We make glass-handling machines and sell them through dealers. Facade glaziers ask them for a walk-behind vacuum robot that lifts heavy panes on open building sites, where our indoor machines get stuck.

1. Payload: 600 kg close in and 300 kg at full reach. "Close in" means the pane upright, at least 0.75 m ahead of the front of the foremost wheels; "full reach" means at least 1.3 m ahead.
2. Bring the centre of an upright 300 kg pane to 3.0 m above the ground.
3. Final alignment under power: tip the pane through 110°, turn it to any angle in its own plane, swing it 25° each way and move it 40 mm sideways each way.
4. Without a pane, pass a gate 1.3 m wide and 2.0 m high, and fit a trailer bed 3.0 m long. Mass at most 2.1 t.
5. Drive on turf and rough ground with 120 mm clear under the chassis. At least 2 km/h empty. Climb and hold a 10 % ramp with 600 kg.
6. No exhaust and no mains while working. Recharge overnight, within 12 h, from a 230 V site socket.
7. If power fails, the pane stays held, an alarm sounds, and one person can still set the load down.
8. Meet EN 13155 for vacuum lifting on building sites at both rated loads.
9. One person drives it on foot, and can also stand beside the pane to place it.
10. It works and is parked outdoors in rain, dew and site dust.
11. Dealers replace batteries and wearing parts with ordinary hand tools.
12. We expect to build 150 a year. Works cost should stay under €32,000, with little spent on dedicated tooling.

**Design reasoning**

**What the pane asks of the machine**

The front axle is the tipping line. With the boom level, the cup faces stand 1,086 mm ahead of it with the boom in and 1,686 mm with it out. The pane takes 600 × 1.10 / 1.435 = 460 kg off the rear wheels, or 300 × 1.70 / 1.435 = 355 kg. I estimate 835 kg and 720 kg there empty, so about 370 kg remains in both cases. Reach and ballast must therefore be settled together.

**Reach against length, ballast against legs**

| Choice | Taken | Rejected, and why |
|---|---|---|
| Boom | Telescope, 600 mm stroke | One-piece boom: with 1.3 m of reach the machine is still about 3.1 m long when the boom is lowered, over the 3.0 m bed |
| Balance | Steel ballast and slabs at the tail | Forward legs: they stand where rack and facade must be |
| Rear wheels | Twin wheel on one kingpin, 90° each way | Two wide-set wheels: a steering linkage and two kingpins |
| Boom power | One hydraulic pack, four cylinders | Electric screws: each needs its own motor and hand crank |

The single kingpin narrows the stance at the rear. Two hand-set outriggers help sideways.

**Boom and lift**

The boom pivots at 1,255 mm and moves from −20° to 58°. The inner tube, 100 × 130 × 8, slides in one of 130 × 160 × 8 on eight nylon pads. I estimate that the tail-load interlock allows 10.5 kN m at the mouth; 10.5 × 10⁶ / 1.12 × 10⁵ mm³ = 94 MPa, low for S355.

The lift needs about 17 kN m near 46°, where its lever is 333 mm. An 80 mm bore at 160 bar gives 80.4 kN × 0.333 = 26.8 kN m. A 63 mm bore gives 16.6, just short of that.

The telescope's 32 mm rod buckles near 40 kN, taking its section over the whole 1,634 mm. At the system's 200 bar its 50 mm bore would push just as hard. A separate 110 bar relief limits it to 21.6 kN.

**Seven powered axes**

Needs are estimates from the worst pose with 600 kg.

| Axis | Needs | Has |
|---|---|---|
| Travel, 10 % ramp plus 5 % rolling | 2,450 × 9.81 × 0.15 × 0.215 = 775 N m | 420 continuous, 1,240 peak |
| Lift | 17 kN m | 26.8 |
| Telescope | 7.2 kN weight + 7 drag | 21.6 |
| Tilt | 4.0 kN m | 65 kN × 72 mm = 4.7 |
| Swing, pane face down at 30° | 1.6 kN m | 1.85; gears bear 2.0 |
| Side shift, same pose | 3.6 kN plus friction | 14 |
| Rotation, pane 100 mm off centre | 0.59 kN m | 0.65 |

Swing and rotation use self-locking worm drives, and holding or check valves lock the cylinders. A rocker and two curved links carry the tilt cylinder's force to the head through 125°. The slewing ring carries about 5.9 kN × 0.15 m = 0.9 kN m from the pane.

**Holding the glass**

Each 300 mm cup seals on about 288 mm. At −70 kPa and a friction of 0.5 it holds 2.28 kN along an upright pane. Six hold 13.7 kN, 2.3 times 600 kg. Alternate cups hang on two circuits, each with its own pump and tank. Bistable valves stay at grip without power. Release takes two buttons, one for each hand.

**Knowing when it will tip**

A ring load cell in the kingpin housing weighs the tail. Below 300 kg with the boom low, or 400 kg above 15°, the buzzer sounds and the motions stop, except drawing the telescope in. The key's sprung position lets the load be set down.

**Making 150 a year with few tools**

Castings would need patterns for many different shapes. Plate and hollow section need only cutting files, and pivots bored after welding remove the weld's distortion.

| Pieces | Material | Process and what it asks |
|---|---|---|
| Chassis plates, lugs, cheeks, links | S355 | Laser; flat outlines, bores finished later |
| Booms, cup frame | S355 hollow section | Sawn; square ends |
| Bosses, kingpin, housing | S355 | Turned; seats of welded pieces bored after welding |
| Pins | 42CrMo4 | Turned, induction hardened, ground, chromed |
| Pivot bushes | Phosphor bronze | Turned |
| Slide pads | PA6 | Milled or turned |
| Hood, boxes, channels | DC01, 1.5 to 3 mm | Laser and bend; straight folds |
| Ballast | S235 slab | Flame-cut, drilled |

Bought: transaxle, wheels, cylinders, power pack, valve bank, slewing drives, cups, pumps, batteries, controllers and cable chains.

**Getting lines past a moving boom**

Hoses and cables rise behind the post and loop round the pivot. They follow the boom into a sheet channel and a cable chain on each side. One chain takes head power and vacuum, the other oil for tilt and shift. A rotary union passes both vacuum circuits, so the pane turns endlessly.

**Assembly and service**

Weld, bore and coat the frames. Fit transaxle, steering, lift cylinder and ballast, then power pack, batteries and electrics. Build the boom on a bench, hoist it on and pin it. Add head and cups, lay and fill the lines, then fit hood, outriggers, front wheels and tiller. The load test comes last.

With the hood and a side panel off, the batteries leave through the side window. Each pad has a picked shim, changed as it wears. Six screws free the hood, whose open slot lets it slide forward past the lift cylinder.

**Check against the brief**

1. Reach: met at 0.87 m and 1.47 m. Stability to be tested.
2. Height: met, 3.38 m to the pane's centre.
3. Alignment: met in travel: 125°, endless, 30°, 50 mm; missed in strength. A face-down pane gripped 100 mm off centre would ask about 2.1 kN m at full swing, more than the drive gives; swing such panes upright. Tipping one already swung would overload the gears too, so one rated for 2.5 kN m, a fifth above this estimate, must replace the drive. Its make and size have to be settled, and with them the yoke's room for it.
4. Size and mass: met with the boom 18° down, the cup frame's long side upright and its tank folded: 2.67 × 1.14 × 1.70 m. Mass 1,850 kg.
5. Ground: met for clearance, 133 mm under the transaxle, and for speed, 30 rpm × π × 0.43 m = 2.4 km/h. The 800 N m brake exceeds the ramp's 517. The climb uses peak torque and is to be tested, as is grip on turf and rough ground.
6. Charging: 120 Ah / 15 A = 8 h plus the final taper; to be tested. No exhaust or mains at work: met, since two batteries feed every drive.
7. Power failure: valves and worms hold, and the buzzer has its own cell. The hand pump draws the telescope in with 695 / 12 = 58 double strokes, then the boom is lowered. Holding time to be tested.
8. EN 13155: met at 600 kg only with straps. One circuit holds only 1.16 times the load where 2 is asked, so panes over 300 kg must also be slung to the frame. The standard accepts such a second hold. Four straps come with the machine, two to go round the pane along the frame and two across it, so that it is borne at any tilt and turn. Each is rated for 1,000 kg, more than the whole pane. They hook into four eyes of 12 mm plate behind the ends of the frame's rails. The whole pane on one eye would bend it at 5,900 × 27 / 1,200 = 133 MPa, low for S355; shared by four, it bends the rails at 1,470 × 492 / 9,490 = 76 MPa. The straps come off once the pane stands on its blocks. At 300 kg the sum is 2.3, but the three cups share unevenly; to be tested. Wet glass grips less: both loads must be tested on it.
9. One person: met, with tiller and wired pendant.
10. Weather: to be tested. The hood isn't sealed, so the relay board under it has a steel cover of its own, with a rubber seal under its rim and a rubber sheet on top that closes round each lead. The nearest fuse holder stands 10 mm from the board, since 3 mm would leave the cover no room.
11. Service: met for batteries, mouth pads and cups, and for the bushes of rocker, links and guide rods with an inside puller and a draw bolt, which come with the machine. The pivot's bushes sit tightest, with about 21 kN, and an M16 thread draws that at about 70 N m, which a hand spanner gives. Missed all the same for the bushes of pivot, tilt and swing: the first two stand 0.5 mm from the cheeks beside them and the swing's 1 mm from the yoke, so boom or head must be hoisted off before they can be drawn. A way to draw them with boom and head in place has to be worked out. Missed for the tail pads, since the inner boom must be hoisted out. Openings in the outer boom must free the pads, with covers flush inside for them to slide over; their place, and the boom's strength there, have to be worked out.
12. Cost: not costed; whether it stays under €32,000 at 150 a year has to be worked out from suppliers' prices and shop hours. Laser-cut weldments, folded sheet and catalogue drives serve the aim.

The weakest pose is 600 kg overhead: I estimate that it bears 0.14 g sideways. The machine therefore creeps there, and only within 3° of level. The 3° alone take 0.05 g, so switches must keep a laden boom under 15° until both outriggers are down. This need is missed: nothing senses the outriggers yet. It has to be worked out where a switch can tell that arm and leg are both locked down, and how its lead crosses their hinges.

The model below still lacks the stronger swing drive, the openings for the tail pads, a way to the bushes of pivot, tilt and swing, and the switches on the outriggers. All four hold up its release.

design.py (build123d, millimetres) builds the pieces and their assembly, and ends with product, the parts list, where each made piece names the folder of its shop programs. Its other words: bodies: what moves as one, the first standing still; joins: how the copies of a body hold; joints: a tree, each at 0 in the pose drawn; stops: copies that meet at the end of a range; loops: pins that close a linkage; couples: gears, screws, belts and cables; rolls: how it runs on the floor; springs: their two ends; cables: drawn only; order: each copy with the way it comes from, and how far; show: about six seconds of the product at work; along: threaded on before the wire is fixed; carries: the load of its use; yearly: how many are made in a year; spec: the ratings, loads, sizes and flows of such a product; drives: what moves each axis; tools: tool points with their payload. Part 1 of 7:

FILE: design.py
"""Off-road glazing robot, 600 kg: battery drive, hydraulic telescopic boom, six vacuum cups."""
import math
from contextlib import contextmanager
from functools import cache

from build123d import *


# Outlines are lists of corners (x, y, radius). The machine faces -x, and its front axle stands at x = 0.

# ---- threads and fits
PITCH = {3: 0.5, 4: 0.7, 5: 0.8, 6: 1, 8: 1.25, 10: 1.5, 12: 1.75, 16: 2, 24: 3}  # ISO 261 coarse
CLEAR = {3: 3.2, 4: 4.5, 5: 5.5, 6: 6.6, 8: 9, 10: 11, 12: 13.5, 16: 17.5}  # ISO 273 medium, but fine for M3
SINK = 2.24  # head of ISO 10642, in diameters
PIN_PLAY, WELD_PLAY = 0.08, 0.25  # a pin's chrome takes up 0.03 of its play
BUSH_PRESS, BUSH_CLOSES = 0.07, 0.05  # a bush is bored over size by what pressing in closes it
TAPER_PRESS, BALL_PRESS, SEAL_PRESS = 0.04, 0.016, 0.08  # seats of the tapered roller and the ball bearings, and of the lower lip seal
CUP_SLIDE = 0.04  # of the bearing cup that bears on the load cell

# ---- wheels
FRONT_D, FRONT_W, FRONT_SEAT, WIDTH = 430, 230, 216, 1030
AXLE_Z, FRONT_Y = FRONT_D / 2, (WIDTH - FRONT_W) / 2
FRONT_HUB_Y, FRONT_PCD, RIM_T, TREAD_BLOCKS = 414, 100, 4, 36
REAR_D, REAR_W, REAR_SEAT, REAR_Y, REAR_PCD = 390, 100, 204, 100, 136
KINGPIN_X, REAR_Z = 1435, REAR_D / 2

# ---- chassis
FRAME_Y, FRAME_T, PANEL_T, HOOD_T = 212, 20, 3, 2
FRAME_OUT = FRAME_Y + FRAME_T
FLOOR_Z, FLOOR_T, FLOOR_X = 155, 20, (120, 1075)
FLOOR_TOP = FLOOR_Z + FLOOR_T
HOOD_TOP, HOOD_LIP, HOOD_REAR, HOOD_SEAM = 720, 372, 1000, 2
HOOD_BENDS = [(480, HOOD_TOP), (240, 690), (45, 620), (-125, 516), (-243, 411)]  # the nose cover starts at the last but one
SKIRT_KNEE, SKIRT_R = (84, 676), 956
HOOD_SLOT = (645, 64, 40)  # start, half width and corners of the slot for the lift cylinder and its hoses
HOOD_SCREWS = [(85, 614), (463, 696), (930, 696)]
HOOD_GAP, HOOD_HEADROOM = 2, 3  # each skirt stands so far off its panel, and the top sheet off the chassis
HOOD_GROMMET, HOOD_SLEEVE = (12, 16, 1.5), (6.4, 9, 14, 1)  # hole, lip and its thickness; bore, outside, flange and its thickness. The hood hangs in rubber, and each screw clamps a sleeve
SKIRT_Y, HOOD_GRIP = FRAME_OUT + PANEL_T + HOOD_GAP, HOOD_GAP + HOOD_T + HOOD_GROMMET[2]
PANEL_SCREWS = [(710, 478), (790, 478)]
ARCH_R, PANEL_FOOT = 250, (905, 222)
WINDOW = [(285, PANEL_FOOT[1], 20), (675, PANEL_FOOT[1], 20), (675, 605, 40), (285, 575, 40)]  # the batteries leave by it, over the ledge
AXLE_NOTCH, SEAT_Z, SEAT = 84, 260, (160, 50, 20)  # seats for the transaxle
SEAT_BOLTS, SEAT_BOLT_Y = (-58, 58), 185
NOSE_FOOT, NOSE_TOP, NOSE_T = (-95, FLOOR_Z), (-236, 374), 10
BULKHEAD_X, BULKHEAD_T, BULKHEAD_TOP, BULKHEAD_GATE = 895, 20, 712, (66, 160, 50)
PIVOT_X, PIVOT_Z, POST_R, SPINE_Y, SPINE_T = 1190, 1255, 90, 45, 15
POST_Y, TAIL_X, TAIL_Z = SPINE_Y + SPINE_T, 1535, (450, 660)
WHEEL_ARCH = [(FLOOR_X[1], FLOOR_TOP, 0), (1140, 228, 10), (1140, 345, 60), (1235, 425, 150), (1350, TAIL_Z[0], 100)]
STRIP_T, STRIP_X, STRIP_Z = 10, (1108, 1235), (712, 1190)  # webs of the post
DECK_T, DECK_W, SOLE = 12, 108, (140, 160, 20)
WEIGHT_T, WEIGHT_BOLTS, WEIGHT_HOLE, WEIGHT_CAP = 100, [(1175, 545), (1468, 545)], 20, (48, 12)  # two slabs a side
WEIGHT_GAP, WEIGHT_REST, WEIGHT_REST_AT, WEIGHT_EYES = 15, (30, 80, 15), (1000, 115), (1070, 1330)  # room for the chassis' seams; M16 for lifting eyes
BALLAST, BALLAST_AT, BALLAST_RODS, BALLAST_LAYERS = (170, 140, 100), (805, 136), (-48, 48), 4
BASE_PIN, BASE_LUG_T, EYE_Y, BORING_WAY = (775, 260), 20, 21, 50  # foot of the lift cylinder, and the line borer's way to it through the side frames

# ---- outriggers, stowed along the ledges with their castors turned up
LEDGE_Z, LEDGE_T, LEDGE_X, LEDGE_OUT = 160, 60, (250, 926, 1075), 375
ARM_PIVOT, ARM, ARM_HEEL, ARM_L = (395, 315), (80, 50, 6), 28, 443
BRACKET_T, BRACKET_R = 12, 68
LOCK_R, LOCK_D, LOCK_HOLE = 50, 12, 12.5
LANYARD_X = 342  # a screw in the ledge's edge for the lock pin's lanyard, which is left out
ARM_BOSS_D, ARM_END_T, SPIGOT_D, SPIGOT_PLAY = 36, 15, 35, 0.2  # each castor turns down about its arm
CASTOR_BLOCK, BLOCK_LOCK_X, CASTOR_AT, CASTOR_D, CASTOR_AXLE = (60, 80, 50), -17, (10, 36), 100, (30, 75)
CASTOR_STEM, CASTOR_SET = (24, 90), 25  # turned down it clears level ground by 15; the stem sets it from 28 above to 25 below, and its nut locks it
BLOCK_OUT = CASTOR_BLOCK[1] - CASTOR_BLOCK[2] / 2
CASTOR_X = ARM_L + ARM_END_T + CASTOR_BLOCK[0] / 2

# ---- steering and tiller
KINGPIN_D, KINGPIN_FOOT, KINGPIN_STEPS = 60, 150, (400, 420, 640, 654, 664)
LOWER_BEARING, UPPER_BEARING, UPPER_CUP_Z = (50, 80, 20, 20, 15.5), (35, 72, 18.25, 17, 15), 626  # ISO 355 32010 and 30207: bore, outside, whole width, cone, cup
CAGE_OUT, CAGE_ROOM, CELL_SPACER_T = 2, (72, 4), 10  # a cage stands out behind its cup, and the 32010's abutment leaves it this bore and depth
HOUSING_D, HOUSING_BORE, HOUSING_Z, HOUSING_FLANGE, HOUSING_PCD = 88, 60, (408, 662), (154, 15), 124
HOUSING_NECK, HOUSING_STEP, SOLE_HOLE, DECK_HOLE = 82, 484, 90, 88  # the flange alone holds the housing
LOAD_CELL, CELL_LEAD = (54, 79.8, 26), (463, 10)  # it weighs the tail; height and size of its plug's hole
LOWER_SEAL, UPPER_SEAL = (58, 80, 8), (32, 72, 8)  # ISO 6194 lip seals
HUB_BEARING, HUB_Y, HUB_L, HUB_D, HUB_BORE, HUB_FLANGE = (35, 72, 17), 45, 76, 88, 64, (168, 12, 80)  # ISO 15 6207
REAR_AXLE_D, AXLE_THREAD, AXLE_WASHER = 40, 29, (45, 17, 8)
FOOT_T, FOOT_R, FOOT_HUB_R, STEER_STOP_X = 20, 72, 38, 60
FOOT_Z = KINGPIN_STEPS[-1] + FOOT_T
TILLER_PIVOT, TILLER_D, TILLER_WALL, TILLER_LEAN, TILLER_FOLD = (23, 770), 40, 4, 32, 50
TILLER_TAIL, TILLER_RISE, TILLER_BEND, TILLER_R, TILLER_TOP = 62, 80, 33.5, 120, 470
TILLER_BOSS, FORK_T, STOP_D, HEAD_SOCKET, TILLER_SOCKET = (25, 42), 8, 18, 50, 46
FRICTION, HINGE_BORE = (13, 40, 1), 12.2
FOOT_BORE, CROSS_PIN = 30, (10, 70)  # ISO 8752

# ---- boom: x runs forward from the pivot, z is up when it lies level, and +y is the valve box's side
BOOM_ANGLE, LIFT_RANGE, STROKE = 56, (-20, 58), 600
BOOM_Z, OUTER, OUTER_X, INNER, INNER_X = 184, (130, 160, 8), (-109, 1160), (100, 130, 8), (510, 1965)
BOOM_Y, LUG_T, TOP_LUG_T, BOSS_D = OUTER[0] / 2, 15, 10, 50
LUG_OUT = BOOM_Y + LUG_T
LIFT_PIN, TAIL_PIN, ROD_PIN, LIFTING_BAR, LIFTING_BAR_D = (426, -20), (132, 52), (1766, 52), (408, 325), 30
CHEEK = [(150, 220, 10), (-118, 220, 10), (-112, -25, 60), (-60, -118, 50), (12, -126, 35), (150, -32, 45), (178, 55, 45)]
CHEEK_HOLES = [(-40, 204), (60, 150)]  # for the boring fixture, under the hoses
LIFT_LUG = [(355, 170, 8), (362, 100, 100), (405, -104, 35), (575, 140, 30), (575, 170, 8)]
TOP_LUG = [(352, 200, 6), (560, 200, 6), (566, 262, 6), (500, 298, 150), (398, 378, 25), (348, 272, 20)]
COLLAR_X, COLLAR_T, END_T = (1090, 1158), 8, 6
# Both tubes have their seam's bead scarfed off. Each pad's shim is picked from 0.5 to 2.5 for the tubes as they come, to 0.2 of play, and changed as the pad wears.
PAD_W, PAD_T, SHIM_T, MOUTH_PAD, TAIL_PAD_X = 64, 5.3, 1.5, (1020, 1138), 550
# Each mouth pad lies with its shim in the window of a steel frame, and pushes on it with its whole end. Pads are renewed when worn by 1.
PAD_FRAME_X, PAD_FRAME_W, PAD_FRAME_T, PAD_ROOM, PAD_R = (992, 1158), 90, 5, (0.5, 0.3), 3  # room for the nylon to swell, at each end and side
PAD_SCREWS, PAD_SCREW, PAD_STUD, PAD_PRESS = [(1004, y) for y in (-35, 35)], 8, (20, 8), 0.08  # a key reaches the screws past the telescope's barrel
PAD_NIPPLE, GREASE_WAY = (1123, 10), 4  # on the collar; the grease passes tube, shim and side pad
CHANNEL_X, CHANNEL_Y, CHANNEL_Z, CHANNEL_T, CHANNEL_INNER = (130, 1130), (81, 145), (115, 200), 2, 54
CHANNEL_SCREWS, CHANNEL_SCREW_Z = (230, 630, 1030), 150
TIE_SLOT, TIE_SLOT_AT = (36, 6), (14, 146)  # for a cable tie, near each end of the channel's outer wall
BOOM_CLIPS, JIB_CLIP, CLIP, CLIP_SCREW, LANE = (330, 700, 960), (2110, 250), 20.4, 20, 9  # each holds four runs, two by two
BOOM_SWITCH, LEVEL_SWITCH = (230, 228), (32, 40, 22)  # on the boom's far wall; its case is the tilt switch's
CHAIN_PITCH, CHAIN_H, CHAIN_W, CHAIN_Y, CHAIN_START, CHAIN_SCREWS = 40, 32, 50, 112, 1110, (-9, 9)
NEAR_BENDS = [0, 0, 0, 9, 18, 20, 20, 20, 20, 19, 17, 14, 11, 8, 5, 3, 1, 1, 1, 1, 1, 1, 1] + [0] * 10
FAR_BENDS = [0, 0, 0, 5, 11, 12, 12, 12, 11, 11, 11, 11, 12, 12, 12, 11, 10, 8, 6, 5, 4, 3, 2, 2, 2, 1, 1, 1] + [0] * 6
CHAIN_TAB, CHAIN_TAB_ROOT = (36, 56, 6), (60, 100)

# ---- nose and tilt linkage, in the boom's frame with the telescope out
JIB_PINS, ROCKER_PIN, TILT_PIN, TRUNNION, HOSE_CLAMP = [(1918, 81), (1933, 291)], (2126, 172), (2326, 138), (1945, 425), (1880, 172)
NOSE_PLATE = [(1728, 20, 28), (1968, 36, 20), (1980, 75, 20), (1980, 305, 25), (1918, 350, 45), (1838, 328, 35), (1838, 210, 60), (1808, 112, 40), (1728, 86, 28)]
CLAMP_ANGLE, CLAMP_SCREWS = 35, (-12, 12)
PACKER, PACKER_X = (124, 92), 1900
JIB_Y, JIB_T = 52, 12
JIB_OUT = JIB_Y + JIB_T
JIB_CHEEK = [(1880, 44, 34), (1962, 44, 20), (2004, 90, 40), (2392, 90, 47), (2312, 226, 60), (2140, 308, 100), (2005, 352, 30), (1998, 502, 40),
             (1893, 502, 40), (1893, 250, 30), (1972, 240, 6), (1972, 128, 6), (1880, 120, 34)]
JIB_WEB, JIB_SOLE, JIB_WEB_T = (1980, 110, 310), (1980, 2200, 100), 10
CHAIN_ARM, CHAIN_ARM_W = [(1965, 486), (1625, 522)], 20
TRUNNION_PIN, SWING_PIN = (30, 37, 78, 62, 6), (30, 42, 72, 56, 4)  # shank, its length, flange, bolt circle, screws
PIN_FLANGE_T = 10
ROCKER_L, ROCKER_ANGLE, ROCKER_Y, LINK_Y, LINK_W, LINK_BOW, TILT_BOSS_L = 240, 93, 32, 16.5, 54, 33, 99
HEAD_ANGLE, TILT_RANGE = 14, (-105, 20)

# ---- pins (diameter, length), their caps (diameter, thickness, screw) and bushes (bore, outside, length, flange, its thickness)
PIVOT_PIN, BOOM_PIN, JIB_PIN = (40, 2 * LUG_OUT), (30, 2 * LUG_OUT), (30, 2 * JIB_OUT)
LUG_PIN, FOOT_PIN = (35, 2 * LUG_OUT), (35, 2 * (EYE_Y + BASE_LUG_T))  # of the lift cylinder
LINK_PIN, ARM_PIN = (25, 2 * (ROCKER_Y + LUG_T)), (25, LEDGE_T + 2 * BRACKET_T)
CAPS, CAP_THREAD = {40: (52, 8, 12), 35: (42, 7, 10), 30: (42, 7, 10), 25: (36, 7, 10)}, 26
# A keeper stops each pin that a bush turns on from turning in its lugs. These take the far cap's place: diameter, tail, pitch of its two screws in the pin, screw, thickness
KEEPER, SMALL_KEEPER, KEEPER_THREAD = (52, 38, 18, 8, 6), (40, 30, 12, 6, 5), 16
# Rod and links drag the knee's pin the same way, so a link pin stands with two flats in its keeper, under the far cap: diameter, tail, width across the flats, screw, thickness
LINK_KEEPER = (44, 40, 18, 8, 6)
FLATS_ROOT, FLATS_PLAY, FLATS_HOLE = 0.5, 0.4, (27, 3)  # the flats' root radius lies under the keeper; diameter and corners of its opening
TAILS = {"pivot": 0, "lift": 90, "foot": 0, "jib": 180, "knee": 180, "horn": 270}  # both plates of a pair have the hole for the tail's screw
PIVOT_BUSH, BUSH, LINK_BUSH, POST_BOSS = (40, 48, 40, 60, 2.5), (30, 36, 28, 46, 2), (25, 30, LUG_T), (70, 124)

# ---- cylinders (outside, bore, rod, eye radius, eye width, pin)
LIFT_CYLINDER, LIFT_BARREL = (92, 80, 40, 33, 40, LUG_PIN[0]), 748
TELE_CYLINDER, TELE_BARREL = (60, 50, 32, 27, 40, 30), 873
TILT_CYLINDER, TILT_BARREL, TILT_GLAND, TILT_VALVE = (92, 80, 35, 24, 32, 25), (-350, 45), 69, (-290, -215)
VALVE_BLOCK, VALVE_PAD, VALVE_SCREWS, VALVE_GRIP = (23, 60), 50, [(y, z) for y in (-22, 22) for z in (-280, -240)], 11  # the valve is bolted to a pad on the barrel
SHIFT_CYLINDER, SHIFT_BARREL, SHIFT_FLANGE, SHIFT_SCREWS = (50, 40, 22), 150, (62, 56, 8), (48, 42)
SHIFT_PISTON, OIL_WAY, PORT_SCREW_HEAD, PORT_SCREW_HOLE = 20, (6, 4), (16, 18), 15.5  # it is fed through its hollow rod, by the two screws that hold this in the slide
GLAND, GLAND_SEAM, CAP_BEAD, RUNNING = 35, 12, 20, 0.1
LIFT_BUSH, TILT_BUSH, TRUNNION_BUSH = (35, 39, 40), (25, 28, 32), (30, 36, 25)
PORT, HOSE_END, BANJO_H, ELBOW_H, ELBOW_L = (14, 12), 45, 14, 42, 42  # ports to ISO 9974 M14 x 1.5 and their hose ends

# ---- head: x runs from the tilt pin toward the cups
HORN_PIN, SWING_X, SWING, SHIFT = (42, 146), 160, 30, 50
DECK_Z, SWING_DECK_R, SILL_Z, SILL_T, CARRIER_WEB_X, CARRIER_END = 55, 94, -30, 20, 76, 205
CARRIER_SIDE = [(-60, -25, 30), (-15, -78, 15), (108, -58, 8), (112, SILL_Z, 0), (CARRIER_END, SILL_Z, 0), (CARRIER_END, DECK_Z, 0), (70, DECK_Z, 0),
                (70, 174, 27), (16, 174, 27), (0, 70, 60), (-50, 32, 40)]
SWING_H, SWING_FOOT_T, SWING_SCREW_R, SWING_SCREWS, SWING_PCD = 110, 12, 84, (35, 175, 220, 265, 310, 355), 104
# The drive's spigot sits in the deck, which is bored in line with the sill; a pin in each lug, bored in line too, centres the yoke on the drive's output and in the sill's bush.
SWING_PILOT, PILOT_PLAY, RING_SOCKET = (50, 6), 0.03, 28
DOWEL, DECK_DOWELS, RING_DOWELS = (10, 26), (15, 242), 30  # two spring pins to ISO 8752 pass the torque at each face
SWING_WHEEL_R, SWING_WORM, SWING_RATIO = 66, (80, 38, 13.5), 62 * 5  # worm: off the axis, height, radius; a planetary stage follows it
SWING_STOP, SWING_EAR = SWING + 2, (100, 10)  # two ears of the deck stop the yoke just past its end switches
END_SWITCH, SWITCH_AT, SWITCH_SCREWS = (40, 18, 10), (73, 46), (-11, 3)  # each faces the yoke plate 3 away at the end of the swing
YOKE_X, YOKE_W, YOKE_Z, YOKE_LUG_R, EAR_Y, EAR_T = 256, 132, (-64, 201), (64, 40), 48, 12
ROD_X, ROD_Z, ROD_GAP, SLEEVE_L, SLIDE_Y = 306, 35, 124, 144, 127
GUIDE_ROD = (30, 2 * (SLIDE_Y + LUG_T))
ROD_SHIM = (15, 22, 1)  # DIN 988, at each end of the shift rod, picked for the slide as it is welded
SHIFT_ROD_L = 2 * (SLIDE_Y - ROD_SHIM[2])
SLIDE_X, SLIDE_END, HEAD_Z, SLIDE_FOOT, SLIDE_BORE = 355, (274, -60, 130), 76, -64, 70
SLEW_H, SLEW_R, SLEW_PCD, RING_PCD, SLEW_BOLTS = 65, 132, 238, 160, 8
SLEW_WHEEL_R, SLEW_WORM, SLEW_RATIO = 108, (-122.5, 34, 14), 73
UNION_D, UNION_FLATS, UNION_L, UNION_BACK, UNION_SCREWS, UNION_LANE = 62, 50, 114, 13, (-46, 46), 10  # rotary union for the two vacuum circuits
UNION_JOURNAL, UNION_COLLAR = 15, (19, 64, 70)  # radius of its stem, and the collar that keeps its sleeve on

# ---- cup frame: z points at the glass from the back of the bars, y runs along the rails
BAR, CROSSBAR_L, BAR_PITCH, RAIL_X, CUP_X, RUNGS = (50, 50, 4), 830, 625, 140, 345, (170, 420)
SADDLE, SADDLE_L, HUB_PLATE, TUBE_HOLES, TUBE_HOLE = (60, 60, 4), 70, (316, 380, 12), (-228, 0, 228), 13
CUP_D, CUP_PLATE_D, CUP_CORE_D, CUP_H, STEM_D, STEM_PLAY, STEM_THREADS = 300, 200, 280, 25, 16, 0.25, (21, 20)  # the plate runs on inside the rubber
TOMMY_HOLE = 5
GUIDE_D, GUIDE_NOSE, GUIDE_WELL, CUP_BOSS = 32, (24, 10), (27, 22), 8  # the stem's nut lies in the well
CUP_FLOAT, SPRING_FREE = 10, 39  # each cup gives so far to meet the pane
CUP_Z = BAR[1] + GUIDE_NOSE[1] + CUP_FLOAT + CUP_BOSS
SPRING = (31, 2.5, CUP_Z - BAR[1])  # outside, wire, fitted length
TANK_D, TANK_WALL, TANK_L, LID_T, LID_SKIRT, LID_H, CONE_H, CONE_TIP = 140, 4, 170, 2, 14, 38, 70, 56
TANK_HINGE, TANK_OFFSET, STALK_L, STALK_T, PORT_Z = 390, 34, 150, 20, 32
TANK_FOOT, TANK_EARS, TANK_FOLD, PORT_BOSS, SHORT_TANK_L = (152, 6), 88, 100, (20, 12), 140
TANK_VALVE = (34, 44)  # it shuts the frame's tank off while the cups are vented
MANIFOLD_SCREWS = (-40, 40)
STRAP_EYE = (57, 25, 25, 12)  # its hole's way from the saddle's middle, its radius, bore and thickness

# ---- valve box and controls
BOX_X, BOX_Z, BOX_D, BOX_T, BOX_LID_T = (990, 1270), (785, 1075), 170, 3, 2
BOX_SCREWS, BANK_FEET, BANK_Z = [(1130, 812), (1240, 812), (1240, 1048)], (1030, 1240), (915, 975)
LEVERS, LEVER_Y, LEVER_Z, LEVER_D = (1080, 1116, 1152, 1188), 90, (1050, 1165), 12
LEVER_PIVOT, LEVER_HUB, LEVER_THREAD, LEVER_THROW, LEVER_SLOT = 1040, (18, 14), 22, 10, (28, 15)
# The hand pump is flanged to the bank's back, on its pressure and return galleries, and stands out of the box ahead of the post.
HAND_PUMP_AT, HAND_PUMP_FLANGE, HAND_PUMP_SCREWS, HAND_PUMP_PIVOT, HAND_PUMP_LEVER, HAND_PUMP_THROW = (1070, 945), (40, 72, 10), (28, 54), 95, 240, 20
LID_SCREWS, LID_SCREW_Y, LID_RETURN = (815, 930, 1045), 154, 30
BOX_OUTLET, BOX_INLET = (1018, 65, 70, 90), (1130, 50, 110, 60)  # openings for hoses
COUPLING_AT, COUPLING_LANES, COUPLING_SCREWS, COUPLING_OUT, COUPLING_L = (890, 91), (-27, -9, 9, 27), (-44, 44), 28, 200  # behind the box, where the head's lines part
GUARD_X, GUARD_Y, GUARD_SCREWS = (1008, 1268), 130, (1040, 1236)
DASH_Z, DASH_W, DASH_H, DASH_T, DASH_SCREWS, DASH_HOLE = (765, 1100), 78, 30, 1.5, (790, 1075), 22.5  # 22 mm devices to IEC 60947-5-1
DASH = {"Release button": [(1072, 0), (795, 0)],  # shrouded, and a hand each: over 260 apart, to ISO 13851
        "Vacuum gauge": [(1025, 0), (972, 0)], "Stop button": [(918, 0)], "Grip button": [(872, -18)], "Alarm buzzer": [(872, 18)],
        "Key switch": [(838, -18)], "Battery indicator": [(838, 18)]}
PENDANT, ISOLATOR, ISOLATOR_HOLES = (1237, 925), (1155, 765), (58, 58)  # on the post's far side
LEAD_D, LEAD_CLIP, LEAD_CLIP_T, LEAD_CLIP_SCREW = 10, (1130, 694), 1.5, 18  # the pendant's lead, and the screw of the clip that takes its pull
HANK_W, HANK_Z, HANK_Y, HANK_TURNS = 98, (745, 1076), 75, 3  # the lead's spare length, wound round the pendant
MAINS, MAINS_HOLES, EARTH, CLINCH_D = (1148, 880), (0, 84), (1130, 950), 6.4  # the mains inlet and its earth screw on the same side

# ---- under the hood
BATTERY, BATTERY_X, BATTERY_RODS, HOLD_DOWN = (175, 410, 213), (225, 420), (-90, 90), (260, 30, 6)
BATTERY_GAP, TERMINAL_Y, TRAY_X, TRAY_T = sum(BATTERY_X) / 2, 160, (126, 519), 5
PACK_X, PACK_Z, PACK_FEET = 603, 270, (140, 36)
SHELF_Z, SHELF_T, SHELF_BARS, SHELF_BAR, SHELF_W, SHELF_SCREW_Y = 483, 5, (115, 703), (30, 12), 410, 190  # a battery rises 80 under it, 64 to pass over the outrigger's pin
SHELF_NOSE = (20, 15)  # on the near side it runs forward under the two motor drivers
SHELF_TOP = SHELF_Z + SHELF_T
UNITS = {"Traction controller": ((116, 160), [(200, -100)]), "Charger": ((80, 176), [(200, 105)]), "Contactor": ((0, 64), [(365, 150), (418, 150)]),
         "Main fuse": ((0, 90), [(305, 140)]), "Branch fuse": ((70, 0), [(385, 66)]), "Head fuse": ((70, 0), [(385, 27)]), "Motor driver": ((60, 84), [(62, -150)]),
         "Swing driver": ((60, 84), [(62, -40)]), "Tilt switch": ((0, 56), [(475, 0)]), "Vacuum pump": ((56, 110), [(495, -112), (495, 112)]), "Vacuum valve": ((100, 0), [(612, -24), (612, 24)])}
TANKS = [(622, -128), (622, 128)]
GROMMETS, GROMMET_D = [(305, 45), (530, 0)], 40
BOARD, BOARD_AT, BOARD_HOLES, STANDOFF = (160, 200, 1.6), (365, -100), [(x, y) for x in (-75, 75) for y in (-95, 0, 95)], (4.2, 12)
BOARD_PLUGS = {"supply": (-66, -45), "controller": (-66, 20), "line contactor": (-66, 45), "pump contactor": (-66, 70), "pendant": (67, 47), "valve bank": (67, -47),
               "swing driver": (36, 30), "slewing driver": (36, 46), "load cell": (-48, -88), "spool switches": (-26, -88), "panel": (12, -88), "charger": (48, -88),
               "boom switch": (-48, -74), "tilt switch": (-30, -74), "upper release": (-8, -74), "lower release": (22, -74),
               "near pump": (-58, 88), "near valve": (-27, 88), "far pump": (5.5, 88), "far valve": (38, 88)}
BOARD_LEADS = {"supply": 11, "pendant": LEAD_D, "valve bank": 9, "panel": 8, "near valve": 6, "far valve": 6,
               "swing driver": 4, "slewing driver": 4, "charger": 4, "upper release": 4, "lower release": 4}  # all others 5; the supply's pair shares a sleeve
COVER_T, COVER_GAP, COVER_SPACER, COVER_SEAL, LEAD_SHEET = 1.5, 1, (3.2, 6, 20), (3, 2), 2  # the board's cover stands on spacers at the board's corners
COVER_HOLES = [at for at in BOARD_HOLES if at[1]]
COVER_DEPTH = STANDOFF[1] - SHELF_T + BOARD[2] + COVER_SPACER[2] - COVER_SEAL[1]


# ---------------------------------------------------------------- sketches and features used throughout
BASE = (Align.CENTER, Align.CENTER, Align.MIN)
TOP = (Align.CENTER, Align.CENTER, Align.MAX)
ALONG_X, ALONG_Y = (0, 90, 0), (90, 0, 0)


def polar(centre, radius, angle):
    return centre[0] + radius * math.cos(math.radians(angle)), centre[1] + radius * math.sin(math.radians(angle))


def heading(a, b):
    return math.degrees(math.atan2(b[1] - a[1], b[0] - a[0]))


def bolt_circle(diameter, count, start=0, centre=(0, 0)):
    return [polar(centre, diameter / 2, start + 360 * k / count) for k in range(count)]


def corners(span):
    """The holes of a rectangular pattern; a span of 0 gives a row."""
    return sorted({(i * span[0] / 2, j * span[1] / 2) for i in (-1, 1) for j in (-1, 1)})


def rounded(points, plane=Plane.XY):
    """A face through corners (x, y) or (x, y, radius)."""
    turns = []
    for before, corner, after in zip(points[-1:] + points[:-1], points, points[1:] + points[:1]):
        here, radius = Vector(*corner[:2]), corner[2] if len(corner) > 2 else 0
        u, v = (Vector(*before[:2]) - here).normalized(), (Vector(*after[:2]) - here).normalized()
        half = math.acos(max(u.dot(v), -1)) / 2
        leg = radius / math.tan(half)
        turns.append((here + u * leg, here + (u + v).normalized() * (radius / math.sin(half) - radius), here + v * leg) if radius else (here,))
    with BuildSketch() as sketch:
        with BuildLine():
            for turn, following in zip(turns, turns[1:] + turns[:1]):
                if len(turn) == 3:
                    ThreePointArc(*turn)
                if (following[0] - turn[-1]).length > 1e-6:
                    Line(turn[-1], following[0])
        make_face()
    face = sketch.face()
    return plane * (face if face.normal_at().Z > 0 else -face)


def folded(points, thickness, plane=Plane.XY):
    """The section of a bent sheet whose middle runs through corners (x, y, inside radius)."""
    left, right = [], []
    for k, point in enumerate(points):
        into, out = heading(points[max(k - 1, 0)], points[max(k, 1)]), heading(points[min(k, len(points) - 2)], points[min(k + 1, len(points) - 1)])
        turn = (out - into + 180) % 360 - 180
        reach, radius = thickness / 2 / math.cos(math.radians(turn / 2)), point[2] if len(point) > 2 else 0
        left.append((*polar(point, reach, into + turn / 2 + 90), radius and radius + thickness * (turn < 0)))
        right.append((*polar(point, reach, into + turn / 2 - 90), radius and radius + thickness * (turn > 0)))
    return rounded(right + left[::-1], plane)


def lever(length, big, small):
    """A face round two bosses, the big one at the origin and the small one along x."""
    slope = math.degrees(math.acos((big - small) / length))
    with BuildSketch() as sketch:
        with BuildLine():
            ThreePointArc(polar((0, 0), big, slope), (-big, 0), polar((0, 0), big, -slope))
            ThreePointArc(polar((length, 0), small, slope), (length + small, 0), polar((length, 0), small, -slope))
            for side in (slope, -slope):
                Line(polar((0, 0), big, side), polar((length, 0), small, side))
        make_face()
    face = sketch.face()
    return face if face.normal_at().Z > 0 else -face


def half_section(points):
    """The half section (radius, z) of a turned piece, for revolving about z."""
    return rounded(points, Plane.XZ)


def box_section(section):
    """A cold-formed hollow section (width, height, wall) across x, to EN 10219."""
    width, height, wall = section
    with BuildSketch(Plane.YZ) as sketch:
        RectangleRounded(width, height, 2 * wall)
        RectangleRounded(width - 2 * wall, height - 2 * wall, wall, mode=Mode.SUBTRACT)
    return sketch.sketch


@cache
def tapped(size, depth):
    """A blind tapped hole below z = 0, with its core hole and the drill's point."""
    core, floor = round(size - PITCH[size], 1) / 2, -depth - 3 * PITCH[size]
    with BuildPart() as hole:
        revolve(half_section([(0, 0), (size / 2, 0), (size / 2, -depth), (core, -depth), (core, floor), (0, floor - 0.6 * core)]), Axis.Z)
    return hole.part


def drill(points, diameter):
    """Through holes along z in the piece being built."""
    with Locations(*[tuple(p) for p in points]):
        Hole(diameter / 2)


def drill_wall(places, diameter, wall):
    """Holes through one wall, each from its place on the skin inward."""
    with Locations(*places):
        Cylinder(diameter / 2, 2 * wall + 2, mode=Mode.SUBTRACT)


def hood_line(inset):
    """Corners of the hood's facets, so far under its skin, from the rear to the foot of its lip."""
    skin = [(HOOD_REAR, HOOD_TOP), *HOOD_BENDS, (HOOD_BENDS[-1][0], HOOD_LIP)]
    ways = [heading(a, b) % 360 for a, b in zip(skin, skin[1:])]
    return [polar(at, inset / math.cos(math.radians(out - into) / 2), (into + out) / 2 + 90) for at, into, out in zip(skin, ways[:1] + ways, ways + ways[-1:])]


def keeper_hole(keeper, *pins):
    """The tapped hole for a keeper's tail beside each (pin, name) of the plate being built."""
    drill([polar(at, keeper[1], TAILS[name]) for at, name in pins], keeper[3])


def tube_faces(section, x, z=0):
    """Places on the four faces of a boom tube, z outward."""
    return [Pos(x, 0, z) * Rot(90 * k, 0, 0) * Pos(0, 0, section[1 - k % 2] / 2) for k in range(4)]


# ---- the linkages, worked out from their pins
def turned(point, angle):
    return polar((0, 0), math.hypot(*point), heading((0, 0), point) + angle)


def lift_pin(angle):
    """The lift cylinder's upper pin at that boom angle, in the chassis."""
    x, z = turned(LIFT_PIN, angle)
    return PIVOT_X - x, PIVOT_Z + z


def horn_pin(tilt=0):
    x, z = turned(HORN_PIN, HEAD_ANGLE + tilt)
    return TILT_PIN[0] + x, TILT_PIN[1] + z


KNEE_PIN = polar(ROCKER_PIN, ROCKER_L, ROCKER_ANGLE)
LINK_L = math.dist(KNEE_PIN, horn_pin())


def knee_pin(tilt):
    """Where rocker, links and tilt rod meet at that tilt."""
    span = math.dist(ROCKER_PIN, horn_pin(tilt))
    opening = math.degrees(math.acos((ROCKER_L**2 + span**2 - LINK_L**2) / (2 * ROCKER_L * span)))
    return polar(ROCKER_PIN, ROCKER_L, heading(ROCKER_PIN, horn_pin(tilt)) + opening)


LIFT_SHUT, LIFT_NOW, LIFT_OPEN = (math.dist(BASE_PIN, lift_pin(a)) for a in (LIFT_RANGE[0], BOOM_ANGLE, LIFT_RANGE[1]))
TILT_OPEN, TILT_NOW, TILT_SHUT = (math.dist(TRUNNION, knee_pin(a)) for a in (TILT_RANGE[0], 0, TILT_RANGE[1]))
TELE_OPEN = ROD_PIN[0] - TAIL_PIN[0]
TILLER_STOPS = [polar(polar(TILLER_PIVOT, reach, angle), (TILLER_D + STOP_D) / 2, angle + side)
                for reach, angle, side in ((48, 270 - TILLER_LEAN, 90), (34, 90 - TILLER_LEAN - TILLER_FOLD, -90))]


# ---------------------------------------------------------------- chassis
FLOOR_THREADS = {8: [(BATTERY_GAP, y) for y in BATTERY_RODS] + [(PACK_X + x, y) for x, y in corners(PACK_FEET)],
                 12: [(BALLAST_AT[0] + x, side * BALLAST_AT[1]) for x in BALLAST_RODS for side in (-1, 1)]}


@cache
def make_floor():
    with BuildPart() as floor:
        extrude(rounded([(FLOOR_X[0], -FRAME_Y), (FLOOR_X[1], -FRAME_Y), (FLOOR_X[1], FRAME_Y), (FLOOR_X[0], FRAME_Y)]), FLOOR_T)
        for size, holes in FLOOR_THREADS.items():
            drill(holes, size)
    return floor.part


@cache
def make_side_frame():
    *top, nose, _ = hood_line(HOOD_T + HOOD_HEADROOM)
    notch = AXLE_NOTCH / 2
    with BuildPart() as frame:
        extrude(rounded([NOSE_FOOT, (-notch, FLOOR_Z), (-notch, SEAT_Z, 30), (notch, SEAT_Z, 30), (notch, FLOOR_Z), (FLOOR_X[1], FLOOR_Z, 10),
                         (FLOOR_X[1], PANEL_FOOT[1], 10), (*PANEL_FOOT, 10), *top, (*nose, 10), (nose[0], NOSE_TOP[1], 10)]), FRAME_T)
        extrude(rounded(WINDOW), FRAME_T, mode=Mode.SUBTRACT)
        drill(HOOD_SCREWS + PANEL_SCREWS, 6)
        drill([BASE_PIN], BORING_WAY)
    return frame.part


@cache
def make_nose_apron():
    with BuildPart() as apron:
        Box(round(math.dist(NOSE_FOOT, NOSE_TOP)) - 12, 2 * FRAME_Y, NOSE_T, align=BASE)
    return apron.part


@cache
def make_axle_seat():
    with BuildPart() as seat:
        Box(*SEAT, align=BASE)
        drill([(x, SEAT_BOLT_Y - FRAME_Y + SEAT[1] / 2) for x in SEAT_BOLTS], 12)
    return seat.part


@cache
def make_bulkhead():
    inner, outer, depth = BULKHEAD_GATE
    half = [(FRAME_Y, FLOOR_TOP), (FRAME_Y, BULKHEAD_TOP), (outer, BULKHEAD_TOP), (outer, BULKHEAD_TOP - depth, 15), (inner, BULKHEAD_TOP - depth, 15), (inner, BULKHEAD_TOP)]
    with BuildPart() as bulkhead:
        extrude(rounded(half + [(-p[0], *p[1:]) for p in half[::-1]]), BULKHEAD_T)
    return bulkhead.part


@cache
def make_spine_plate():
    front, deck = BULKHEAD_X + BULKHEAD_T, TAIL_Z[1] - DECK_T
    with BuildPart() as plate:
        extrude(rounded([(front, FLOOR_TOP), *WHEEL_ARCH, (TAIL_X, TAIL_Z[0]), (TAIL_X, deck), (PIVOT_X + POST_R, deck), (PIVOT_X + POST_R, PIVOT_Z + POST_R, POST_R),
                         (PIVOT_X - POST_R, PIVOT_Z + POST_R, POST_R), (PIVOT_X - POST_R, BULKHEAD_TOP, 60), (front, BULKHEAD_TOP)]), SPINE_T)
        drill([(PIVOT_X, PIVOT_Z)], POST_BOSS[0] + WELD_PLAY)
        drill(WEIGHT_BOLTS, 16)
        drill(BOX_SCREWS + [(BANK_FEET[1], z) for z in BANK_Z], 8)
        drill([(ISOLATOR[0] + x, ISOLATOR[1] + z) for x, z in corners(ISOLATOR_HOLES)] + [(MAINS[0] + x, MAINS[1] + z) for x, z in corners(MAINS_HOLES)] + [EARTH, LEAD_CLIP], 5)
        with Locations(*[Location((PIVOT_X + POST_R, z, SPINE_T / 2), ALONG_X) for z in DASH_SCREWS]):
            add(tapped(5, 11), mode=Mode.SUBTRACT)
    return plate.part


@cache
def make_post_web():
    with BuildPart() as web:
        Box(STRIP_Z[1] - STRIP_Z[0], 2 * SPINE_Y, STRIP_T, align=BASE)
    return web.part


@cache
def make_tail_plate():
    with BuildPart() as plate:
        Box(TAIL_Z[1] - DECK_T - TAIL_Z[0], 2 * SPINE_Y, STRIP_T, align=BASE)
    return plate.part


@cache
def make_tail_deck():
    with BuildPart() as deck:
        extrude(rounded([(x - KINGPIN_X, y * DECK_W / 2, 3) for x, y in ((PIVOT_X + POST_R, -1), (TAIL_X, -1), (TAIL_X, 1), (PIVOT_X + POST_R, 1))]), DECK_T)
        drill([(0, 0)], DECK_HOLE)
        drill([(STEER_STOP_X, 0)], 12)
    return deck.part


@cache
def make_tail_sole():
    with BuildPart() as sole:
        with BuildSketch():
            RectangleRounded(*SOLE[:2], 20)
        extrude(amount=SOLE[2])
        drill([(0, 0)], SOLE_HOLE)
        drill(bolt_circle(HOUSING_PCD, 4, 45), 12)
    return sole.part


def boss(outside, bore, length, nipple=False):
    """A turned sleeve about its middle, with a lead-in at each mouth."""
    with BuildPart() as sleeve:
        Cylinder(outside / 2, length)
        Hole(bore / 2)
        chamfer(sleeve.edges().filter_by(GeomType.CIRCLE), 0.5)
        if nipple:
            drill_wall([Location((outside / 2, 0, 0), ALONG_X)], 6, (outside - bore) / 2)
    return sleeve.part


@cache
def make_post_boss():
    return boss(POST_BOSS[0], PIVOT_BUSH[1], POST_BOSS[1], nipple=True)


@cache
def make_foot_lug():
    with BuildPart() as lug:
        extrude(rounded([(BASE_PIN[0] - 50, FLOOR_TOP), (BULKHEAD_X, FLOOR_TOP), (BULKHEAD_X, BASE_PIN[1] + 130), (BASE_PIN[0] - 50, BASE_PIN[1] + 28, 45)]), BASE_LUG_T)
        drill([BASE_PIN], FOOT_PIN[0])
        keeper_hole(KEEPER, (BASE_PIN, "foot"))
    return lug.part


@cache
def make_shelf_bar():
    with BuildPart() as bar:
        Box(2 * FRAME_Y, *SHELF_BAR)
        drill(corners((2 * SHELF_SCREW_Y, 0)), 5)
    return bar.part


LANYARD_SEAT = Location((LANYARD_X, LEDGE_OUT, 0), (-90, 0, 0))


@cache
def make_ledge():
    x, y = ARM_PIVOT
    face, tip = y - ARM[0] / 2, y + ARM[0] / 2
    with BuildPart() as ledge:
        with BuildSketch():
            add(rounded([(LEDGE_X[0], FRAME_OUT), (LEDGE_X[2], FRAME_OUT), (LEDGE_X[2], FRAME_OUT + 10), (LEDGE_X[1] + 12, tip, 10), (LEDGE_X[1], tip), (LEDGE_X[1], face, 4),
                         (x - ARM[0] / 2, face), (x - ARM[0] / 2, LEDGE_OUT), (x - BRACKET_R - 8, LEDGE_OUT, 15), (LEDGE_X[0], FRAME_OUT + 10)]))
            with Locations(ARM_PIVOT):
                Circle(math.hypot(ARM_HEEL, ARM[0] / 2) + 3, mode=Mode.SUBTRACT)  # room for the arm's heel
        extrude(amount=LEDGE_T / 2, both=True)
        with Locations(LANYARD_SEAT):
            add(tapped(6, 14), mode=Mode.SUBTRACT)
    return ledge.part


def weight(foot, front):
    """A slab with its foot at that height, and its front edge from there up to the deck."""
    with BuildPart() as slab:
        arch = [(WHEEL_ARCH[0][0], foot, 0)] * (foot < WHEEL_ARCH[1][1]) + WHEEL_ARCH[1:]
        extrude(rounded([(front[0], foot, 10), *arch, (TAIL_X, TAIL_Z[0], 8), (TAIL_X, TAIL_Z[1], 8), (front[1], TAIL_Z[1], 10)]), WEIGHT_T)
        drill(WEIGHT_BOLTS, WEIGHT_HOLE)
        with Locations(*[Location((x, TAIL_Z[1], WEIGHT_T / 2), (-90, 0, 0)) for x in WEIGHT_EYES]):
            add(tapped(16, 30), mode=Mode.SUBTRACT)
    return slab.part


@cache
def make_counterweight():
    front = BULKHEAD_X + BULKHEAD_T + WEIGHT_GAP
    return weight(FLOOR_TOP + WEIGHT_REST[2], (front, front))


@cache
def make_outer_weight():
    """It clears the side frame's tongue and its slanted rear edge."""
    foot, slant = WHEEL_ARCH[1][1], (HOOD_REAR - PANEL_FOOT[0]) / (HOOD_TOP - PANEL_FOOT[1])
    return weight(foot, [round(PANEL_FOOT[0] + WEIGHT_GAP + slant * (z - PANEL_FOOT[1])) for z in (foot, TAIL_Z[1])])


@cache
def make_weight_rest():
    with BuildPart() as rest:
        Box(*WEIGHT_REST, align=BASE)
    return rest.part


@cache
def make_ballast_block():
    with BuildPart() as block:
        with BuildSketch():
            RectangleRounded(*BALLAST[:2], 15)
        extrude(amount=BALLAST[2])
        drill([(x, 0) for x in BALLAST_RODS], 14)
    return block.part


@cache
def make_side_panel():
    rear, *top, nose, _ = hood_line(HOOD_T + HOOD_HEADROOM)
    with BuildPart() as panel:
        with BuildSketch():
            add(rounded([(0, PANEL_FOOT[1]), (*PANEL_FOOT, 3), (*rear, 3), *top, (*nose, 10), (nose[0], NOSE_TOP[1], 3), (0, NOSE_TOP[1])]))
            with Locations((0, AXLE_Z)):
                Circle(ARCH_R, mode=Mode.SUBTRACT)
        extrude(amount=PANEL_T)
        drill(HOOD_SCREWS + PANEL_SCREWS, CLEAR[6])
    return panel.part


def hood_sheet(line):
    """A sheet from the seam along these corners, in the piece being built."""
    seam = polar(line[0], HOOD_SEAM / 2, heading(*line[:2]))
    extrude(folded([seam, *[(*bend, 3) for bend in line[1:-1]], line[-1]], HOOD_T, Plane.XZ), SKIRT_Y + HOOD_T, both=True)


def hood_slot(inset, z):
    start, half, corner = HOOD_SLOT[0] + inset, HOOD_SLOT[1] - inset, HOOD_SLOT[2] - inset
    return rounded([(start, -half, corner), (HOOD_REAR, -half), (HOOD_REAR, half), (start, half, corner)], Plane.XY.offset(z))


@cache
def make_hood():
    with BuildPart() as hood:
        hood_sheet(hood_line(HOOD_T / 2)[-3::-1])
        extrude(hood_slot(0, HOOD_TOP), -HOOD_T, mode=Mode.SUBTRACT)
    return hood.part


@cache
def make_nose_cover():
    with BuildPart() as cover:
        hood_sheet(hood_line(HOOD_T / 2)[-3:])
    return cover.part


@cache
def make_hood_skirt():
    rear, *bends, lip = hood_line(HOOD_T)
    toe = (SKIRT_KNEE[0] - (SKIRT_KNEE[1] - HOOD_LIP), HOOD_LIP)
    with BuildPart() as skirt:
        extrude(rounded([rear, *[(*bend, 3) for bend in bends], lip, toe, (*SKIRT_KNEE, SKIRT_R), (HOOD_REAR - 7, SKIRT_KNEE[1], 3)]), HOOD_T)
        drill(HOOD_SCREWS, HOOD_GROMMET[0])
    return skirt.part


def unit_screws():
    """Every screw that holds a unit on the shelf."""
    feet = [(x + dx, y + dy) for span, places in UNITS.values() for x, y in places for dx, dy in corners(span)]
    return feet + [p for at in TANKS for p in bolt_circle(2 * TANK_EARS, 2, 45 if at[1] < 0 else -45, at)]


@cache
def make_shelf():
    front, rear, half, (nose, step) = SHELF_BARS[0] - SHELF_BAR[0] / 2, SHELF_BARS[1] + SHELF_BAR[0] / 2, SHELF_W / 2, SHELF_NOSE
    with BuildPart() as shelf:
        extrude(rounded([(x, y, 8) for x, y in ((nose, -half), (rear, -half), (rear, half), (front, half), (front, step), (nose, step))]), SHELF_T)
        drill([(x, side * SHELF_SCREW_Y) for x in SHELF_BARS for side in (-1, 1)], CLEAR[5])
        drill(unit_screws(), 5)
        drill([(BOARD_AT[0] + x, BOARD_AT[1] + y) for x, y in BOARD_HOLES], STANDOFF[0])
        drill(GROMMETS, GROMMET_D)
    return shelf.part


@cache
def make_battery_tray():
    with BuildPart() as tray:
        extrude(rounded([(TRAY_X[i], side * (FRAME_Y - 1), 5) for i, side in ((0, -1), (1, -1), (1, 1), (0, 1))]), TRAY_T)
        with BuildSketch(), Locations(*[(x, 0) for x in BATTERY_X]):
            RectangleRounded(BATTERY[0] + 0.6, BATTERY[1] + 0.6, 6)
        extrude(amount=TRAY_T, mode=Mode.SUBTRACT)
        drill([(BATTERY_GAP, y) for y in BATTERY_RODS], CLEAR[8])
    return tray.part


@cache
def make_battery_bar():
    with BuildPart() as bar:
        with BuildSketch():
            RectangleRounded(*HOLD_DOWN[:2], 6)
        extrude(amount=HOLD_DOWN[2])
        drill([(0, 0)], CLEAR[8])
    return bar.part


@cache
def cover_block(grow):
    """The inside of the board's cover, or its outside if grown by the sheet; z = 0 is under its top."""
    with BuildPart() as block:
        with BuildSketch(Plane.XY.offset(-COVER_DEPTH)):
            RectangleRounded(BOARD[0] + 2 * (COVER_GAP + grow), BOARD[1] + 2 * (COVER_GAP + grow), 2.5 + grow)
        extrude(amount=COVER_DEPTH + grow)
        fillet(block.edges().group_by(Axis.Z)[-1], COVER_T + grow)
    return block.part


def lead_holes(play):
    """A hole for each lead of the relay board in the piece being built."""
    for name, at in BOARD_PLUGS.items():
        drill([at], BOARD_LEADS.get(name, 5) + play)


@cache
def make_board_cover():
    """Folded, with its corners welded tight."""
    outside, inside = cover_block(COVER_T), cover_block(0)
    with BuildPart() as cover:
        add(outside)
        add(inside, mode=Mode.SUBTRACT)
        drill(COVER_HOLES, CLEAR[3])
        lead_holes(2)
    return cover.part


@cache
def make_cover_seal():
    """Under the cover's rim, which is z = 0."""
    (width, high), middle = COVER_SEAL, 2 * COVER_GAP + COVER_T
    with BuildPart() as seal:
        with BuildSketch():
            RectangleRounded(BOARD[0] + middle + width, BOARD[1] + middle + width, 5)
            RectangleRounded(BOARD[0] + middle - width, BOARD[1] + middle - width, 2, mode=Mode.SUBTRACT)
        extrude(amount=-high)
    return seal.part


@cache
def make_lead_membrane():
    """Each lead is drawn through it before it gets its plug."""
    with BuildPart() as membrane:
        Box(BOARD[0] - 6, BOARD[1] - 6, LEAD_SHEET, align=BASE)
        drill(COVER_HOLES, 7)
        lead_holes(0.4)
    return membrane.part


@cache
def make_relay_board():
    with BuildPart() as board:
        Box(*BOARD, align=BASE)
        drill(BOARD_HOLES, CLEAR[3])
    return board.part


# ---------------------------------------------------------------- valve box and controls; z points away from the post
def tray_section(ends, depth, thickness, plane):
    """A U of sheet between outside faces, its floor on z = 0."""
    a, b, mid = ends[0] + thickness / 2, ends[1] - thickness / 2, thickness / 2
    return folded([(a, depth), (a, mid, thickness), (b, mid, thickness), (b, depth)], thickness, plane)

@cache
def make_valve_box():
    bend = 2 * BOX_T
    with BuildPart() as box:
        extrude(tray_section(BOX_X, BOX_D, BOX_T, Plane.XZ.offset(-BOX_Z[1] + bend)), BOX_Z[1] - BOX_Z[0] - 2 * bend)
        extrude(tray_section(BOX_Z, BOX_D, BOX_T, Plane.YZ.offset(BOX_X[0] + bend)), BOX_X[1] - BOX_X[0] - 2 * bend)
        drill(BOX_SCREWS + [(x, z) for x in BANK_FEET for z in BANK_Z], CLEAR[8])
        with BuildSketch(), Locations(HAND_PUMP_AT):
            RectangleRounded(HAND_PUMP_FLANGE[0] + 4, HAND_PUMP_FLANGE[1] + 4, 5)
        extrude(amount=BOX_T, mode=Mode.SUBTRACT)
        drill_wall([Location((x, z, LID_SCREW_Y), ALONG_X) for x in BOX_X for z in LID_SCREWS], CLINCH_D, BOX_T)
        drill_wall([Location((BOX_X[1], COUPLING_AT[0], COUPLING_AT[1] + y), ALONG_X) for y in COUPLING_SCREWS], CLINCH_D, BOX_T)
        drill_wall([Location((x, BOX_Z[0], GUARD_Y - 18), ALONG_Y) for x in GUARD_SCREWS], CLINCH_D, BOX_T)
        with BuildSketch(Plane.XZ.offset(-BOX_Z[1])), Locations(*[(x, LEVER_Y) for x in LEVERS]):
            SlotOverall(*LEVER_SLOT, rotation=90)
        extrude(amount=BOX_T, mode=Mode.SUBTRACT)
        with BuildSketch(Plane.YZ.offset(BOX_X[1])), Locations(BOX_OUTLET[:2]):
            RectangleRounded(*BOX_OUTLET[2:], 15)
        extrude(amount=-BOX_T, mode=Mode.SUBTRACT)
        with BuildSketch(Plane.XZ.offset(-BOX_Z[0])), Locations(BOX_INLET[:2]):
            RectangleRounded(*BOX_INLET[2:], 15)
        extrude(amount=-BOX_T, mode=Mode.SUBTRACT)
    return box.part


@cache
def make_valve_box_lid():
    a, b, face = BOX_X[0] - BOX_LID_T / 2, BOX_X[1] + BOX_LID_T / 2, BOX_D + 2 + BOX_LID_T / 2
    section = [(a, face - LID_RETURN), (a, face, BOX_LID_T), (b, face, BOX_LID_T), (b, face - LID_RETURN)]
    with BuildPart() as lid:
        extrude(folded(section, BOX_LID_T, Plane.XZ.offset(-BOX_Z[1])), BOX_Z[1] - BOX_Z[0])
        drill_wall([Location((x, z, LID_SCREW_Y), ALONG_X) for x in (a, b) for z in LID_SCREWS], CLEAR[5], BOX_LID_T)
    return lid.part


@cache
def make_hose_guard():
    top = BOX_Z[0] - BOX_LID_T / 2
    with BuildPart() as guard:
        extrude(folded([(top, GUARD_Y - 32), (top, GUARD_Y, BOX_LID_T), (TAIL_Z[1] + 3, GUARD_Y)], BOX_LID_T, Plane.YZ.offset(GUARD_X[0])), GUARD_X[1] - GUARD_X[0])
        drill_wall([Location((x, top, GUARD_Y - 18), ALONG_Y) for x in GUARD_SCREWS], CLEAR[5], BOX_LID_T)
    return guard.part


@cache
def make_valve_lever():
    """Threaded M12 at its foot; z = 0 is the top of its hub."""
    with BuildPart() as stem:
        with Locations((0, 0, 1 - LEVER_HUB[1])):
            Cylinder(LEVER_D / 2, LEVER_Z[1] - LEVER_PIVOT - 1, align=BASE)
        chamfer(stem.edges().filter_by(GeomType.CIRCLE), 1.2)
    return stem.part


@cache
def make_control_panel():
    wall, face, foot, bend = (DASH_W - DASH_T) / 2, DASH_H - DASH_T / 2, DASH_T / 2, 2 * DASH_T
    hat = [(-POST_Y, foot), (-wall, foot, DASH_T), (-wall, face, DASH_T), (wall, face, DASH_T), (wall, foot, DASH_T), (POST_Y, foot)]
    low, high = DASH_Z[0] + foot, DASH_Z[1] - foot
    with BuildPart() as panel:
        extrude(folded(hat, DASH_T, Plane.XZ.offset(-DASH_Z[1] + bend)), DASH_Z[1] - DASH_Z[0] - 2 * bend)
        extrude(folded([(low, 14), (low, face, DASH_T), (high, face, DASH_T), (high, 14)], DASH_T, Plane.YZ), DASH_W / 2 - bend, both=True)
        drill([(y, z) for places in DASH.values() for z, y in places], DASH_HOLE)
        drill([(side * (POST_Y - SPINE_T / 2), z) for side in (-1, 1) for z in DASH_SCREWS], CLEAR[5])
    return panel.part


# ---------------------------------------------------------------- outriggers
@cache
def make_outrigger_bracket():
    r = BRACKET_R
    with BuildPart() as bracket:
        extrude(rounded([(-r, -r, 6), (r, -r, 6), (r, r, r), (-r, r, r)]), BRACKET_T)
        drill([(0, 0)], ARM_PIN[0])
        drill([polar((0, 0), LOCK_R, angle) for angle in (0, 90, 180)], LOCK_HOLE)
    return bracket.part


@cache
def make_outrigger_arm():
    with BuildPart() as arm:
        extrude(Pos(-ARM_HEEL, 0, 0) * box_section(ARM), ARM_HEEL + ARM_L)
        drill([(0, 0)], ARM_BOSS_D + WELD_PLAY)
        drill([(LOCK_R, 0)], LOCK_HOLE)
    return arm.part


@cache
def make_arm_end():
    with BuildPart() as plate:
        with BuildSketch():
            RectangleRounded(ARM[1], ARM[0], 2 * ARM[2])
        extrude(amount=ARM_END_T)
        drill([(0, 0)], SPIGOT_D)
    return plate.part


@cache
def make_castor_spigot():
    length = ARM_END_T + CASTOR_BLOCK[0] + 0.5
    with BuildPart() as spigot:
        Cylinder((SPIGOT_D - SPIGOT_PLAY) / 2, length, align=BASE)
        chamfer(spigot.edges().filter_by(GeomType.CIRCLE), 1)
        with Locations((0, 0, length)):
            add(tapped(10, CAP_THREAD), mode=Mode.SUBTRACT)
        drill_wall([Location((0, 0, CASTOR_X + BLOCK_LOCK_X - ARM_L), ALONG_Y)], LOCK_HOLE, SPIGOT_D)
    return spigot.part


@cache
def make_castor_block():
    """Alike above and below, so that it serves both sides; the castor's stem passes beside the spigot."""
    with BuildPart() as block:
        with Locations((0, BLOCK_OUT, 0)):
            Box(*CASTOR_BLOCK, align=(Align.CENTER, Align.MAX, Align.CENTER))
        drill([CASTOR_AT], CASTOR_STEM[0])
        drill_wall([Location((0, 0, 0), ALONG_X)], SPIGOT_D, CASTOR_BLOCK[0])
        drill_wall([Location((BLOCK_LOCK_X, 0, 0), ALONG_Y)], LOCK_HOLE, CASTOR_BLOCK[1])
    return block.part


@cache
def make_outrigger_boss():
    return boss(ARM_BOSS_D, ARM_PIN[0], LEDGE_T - 1)
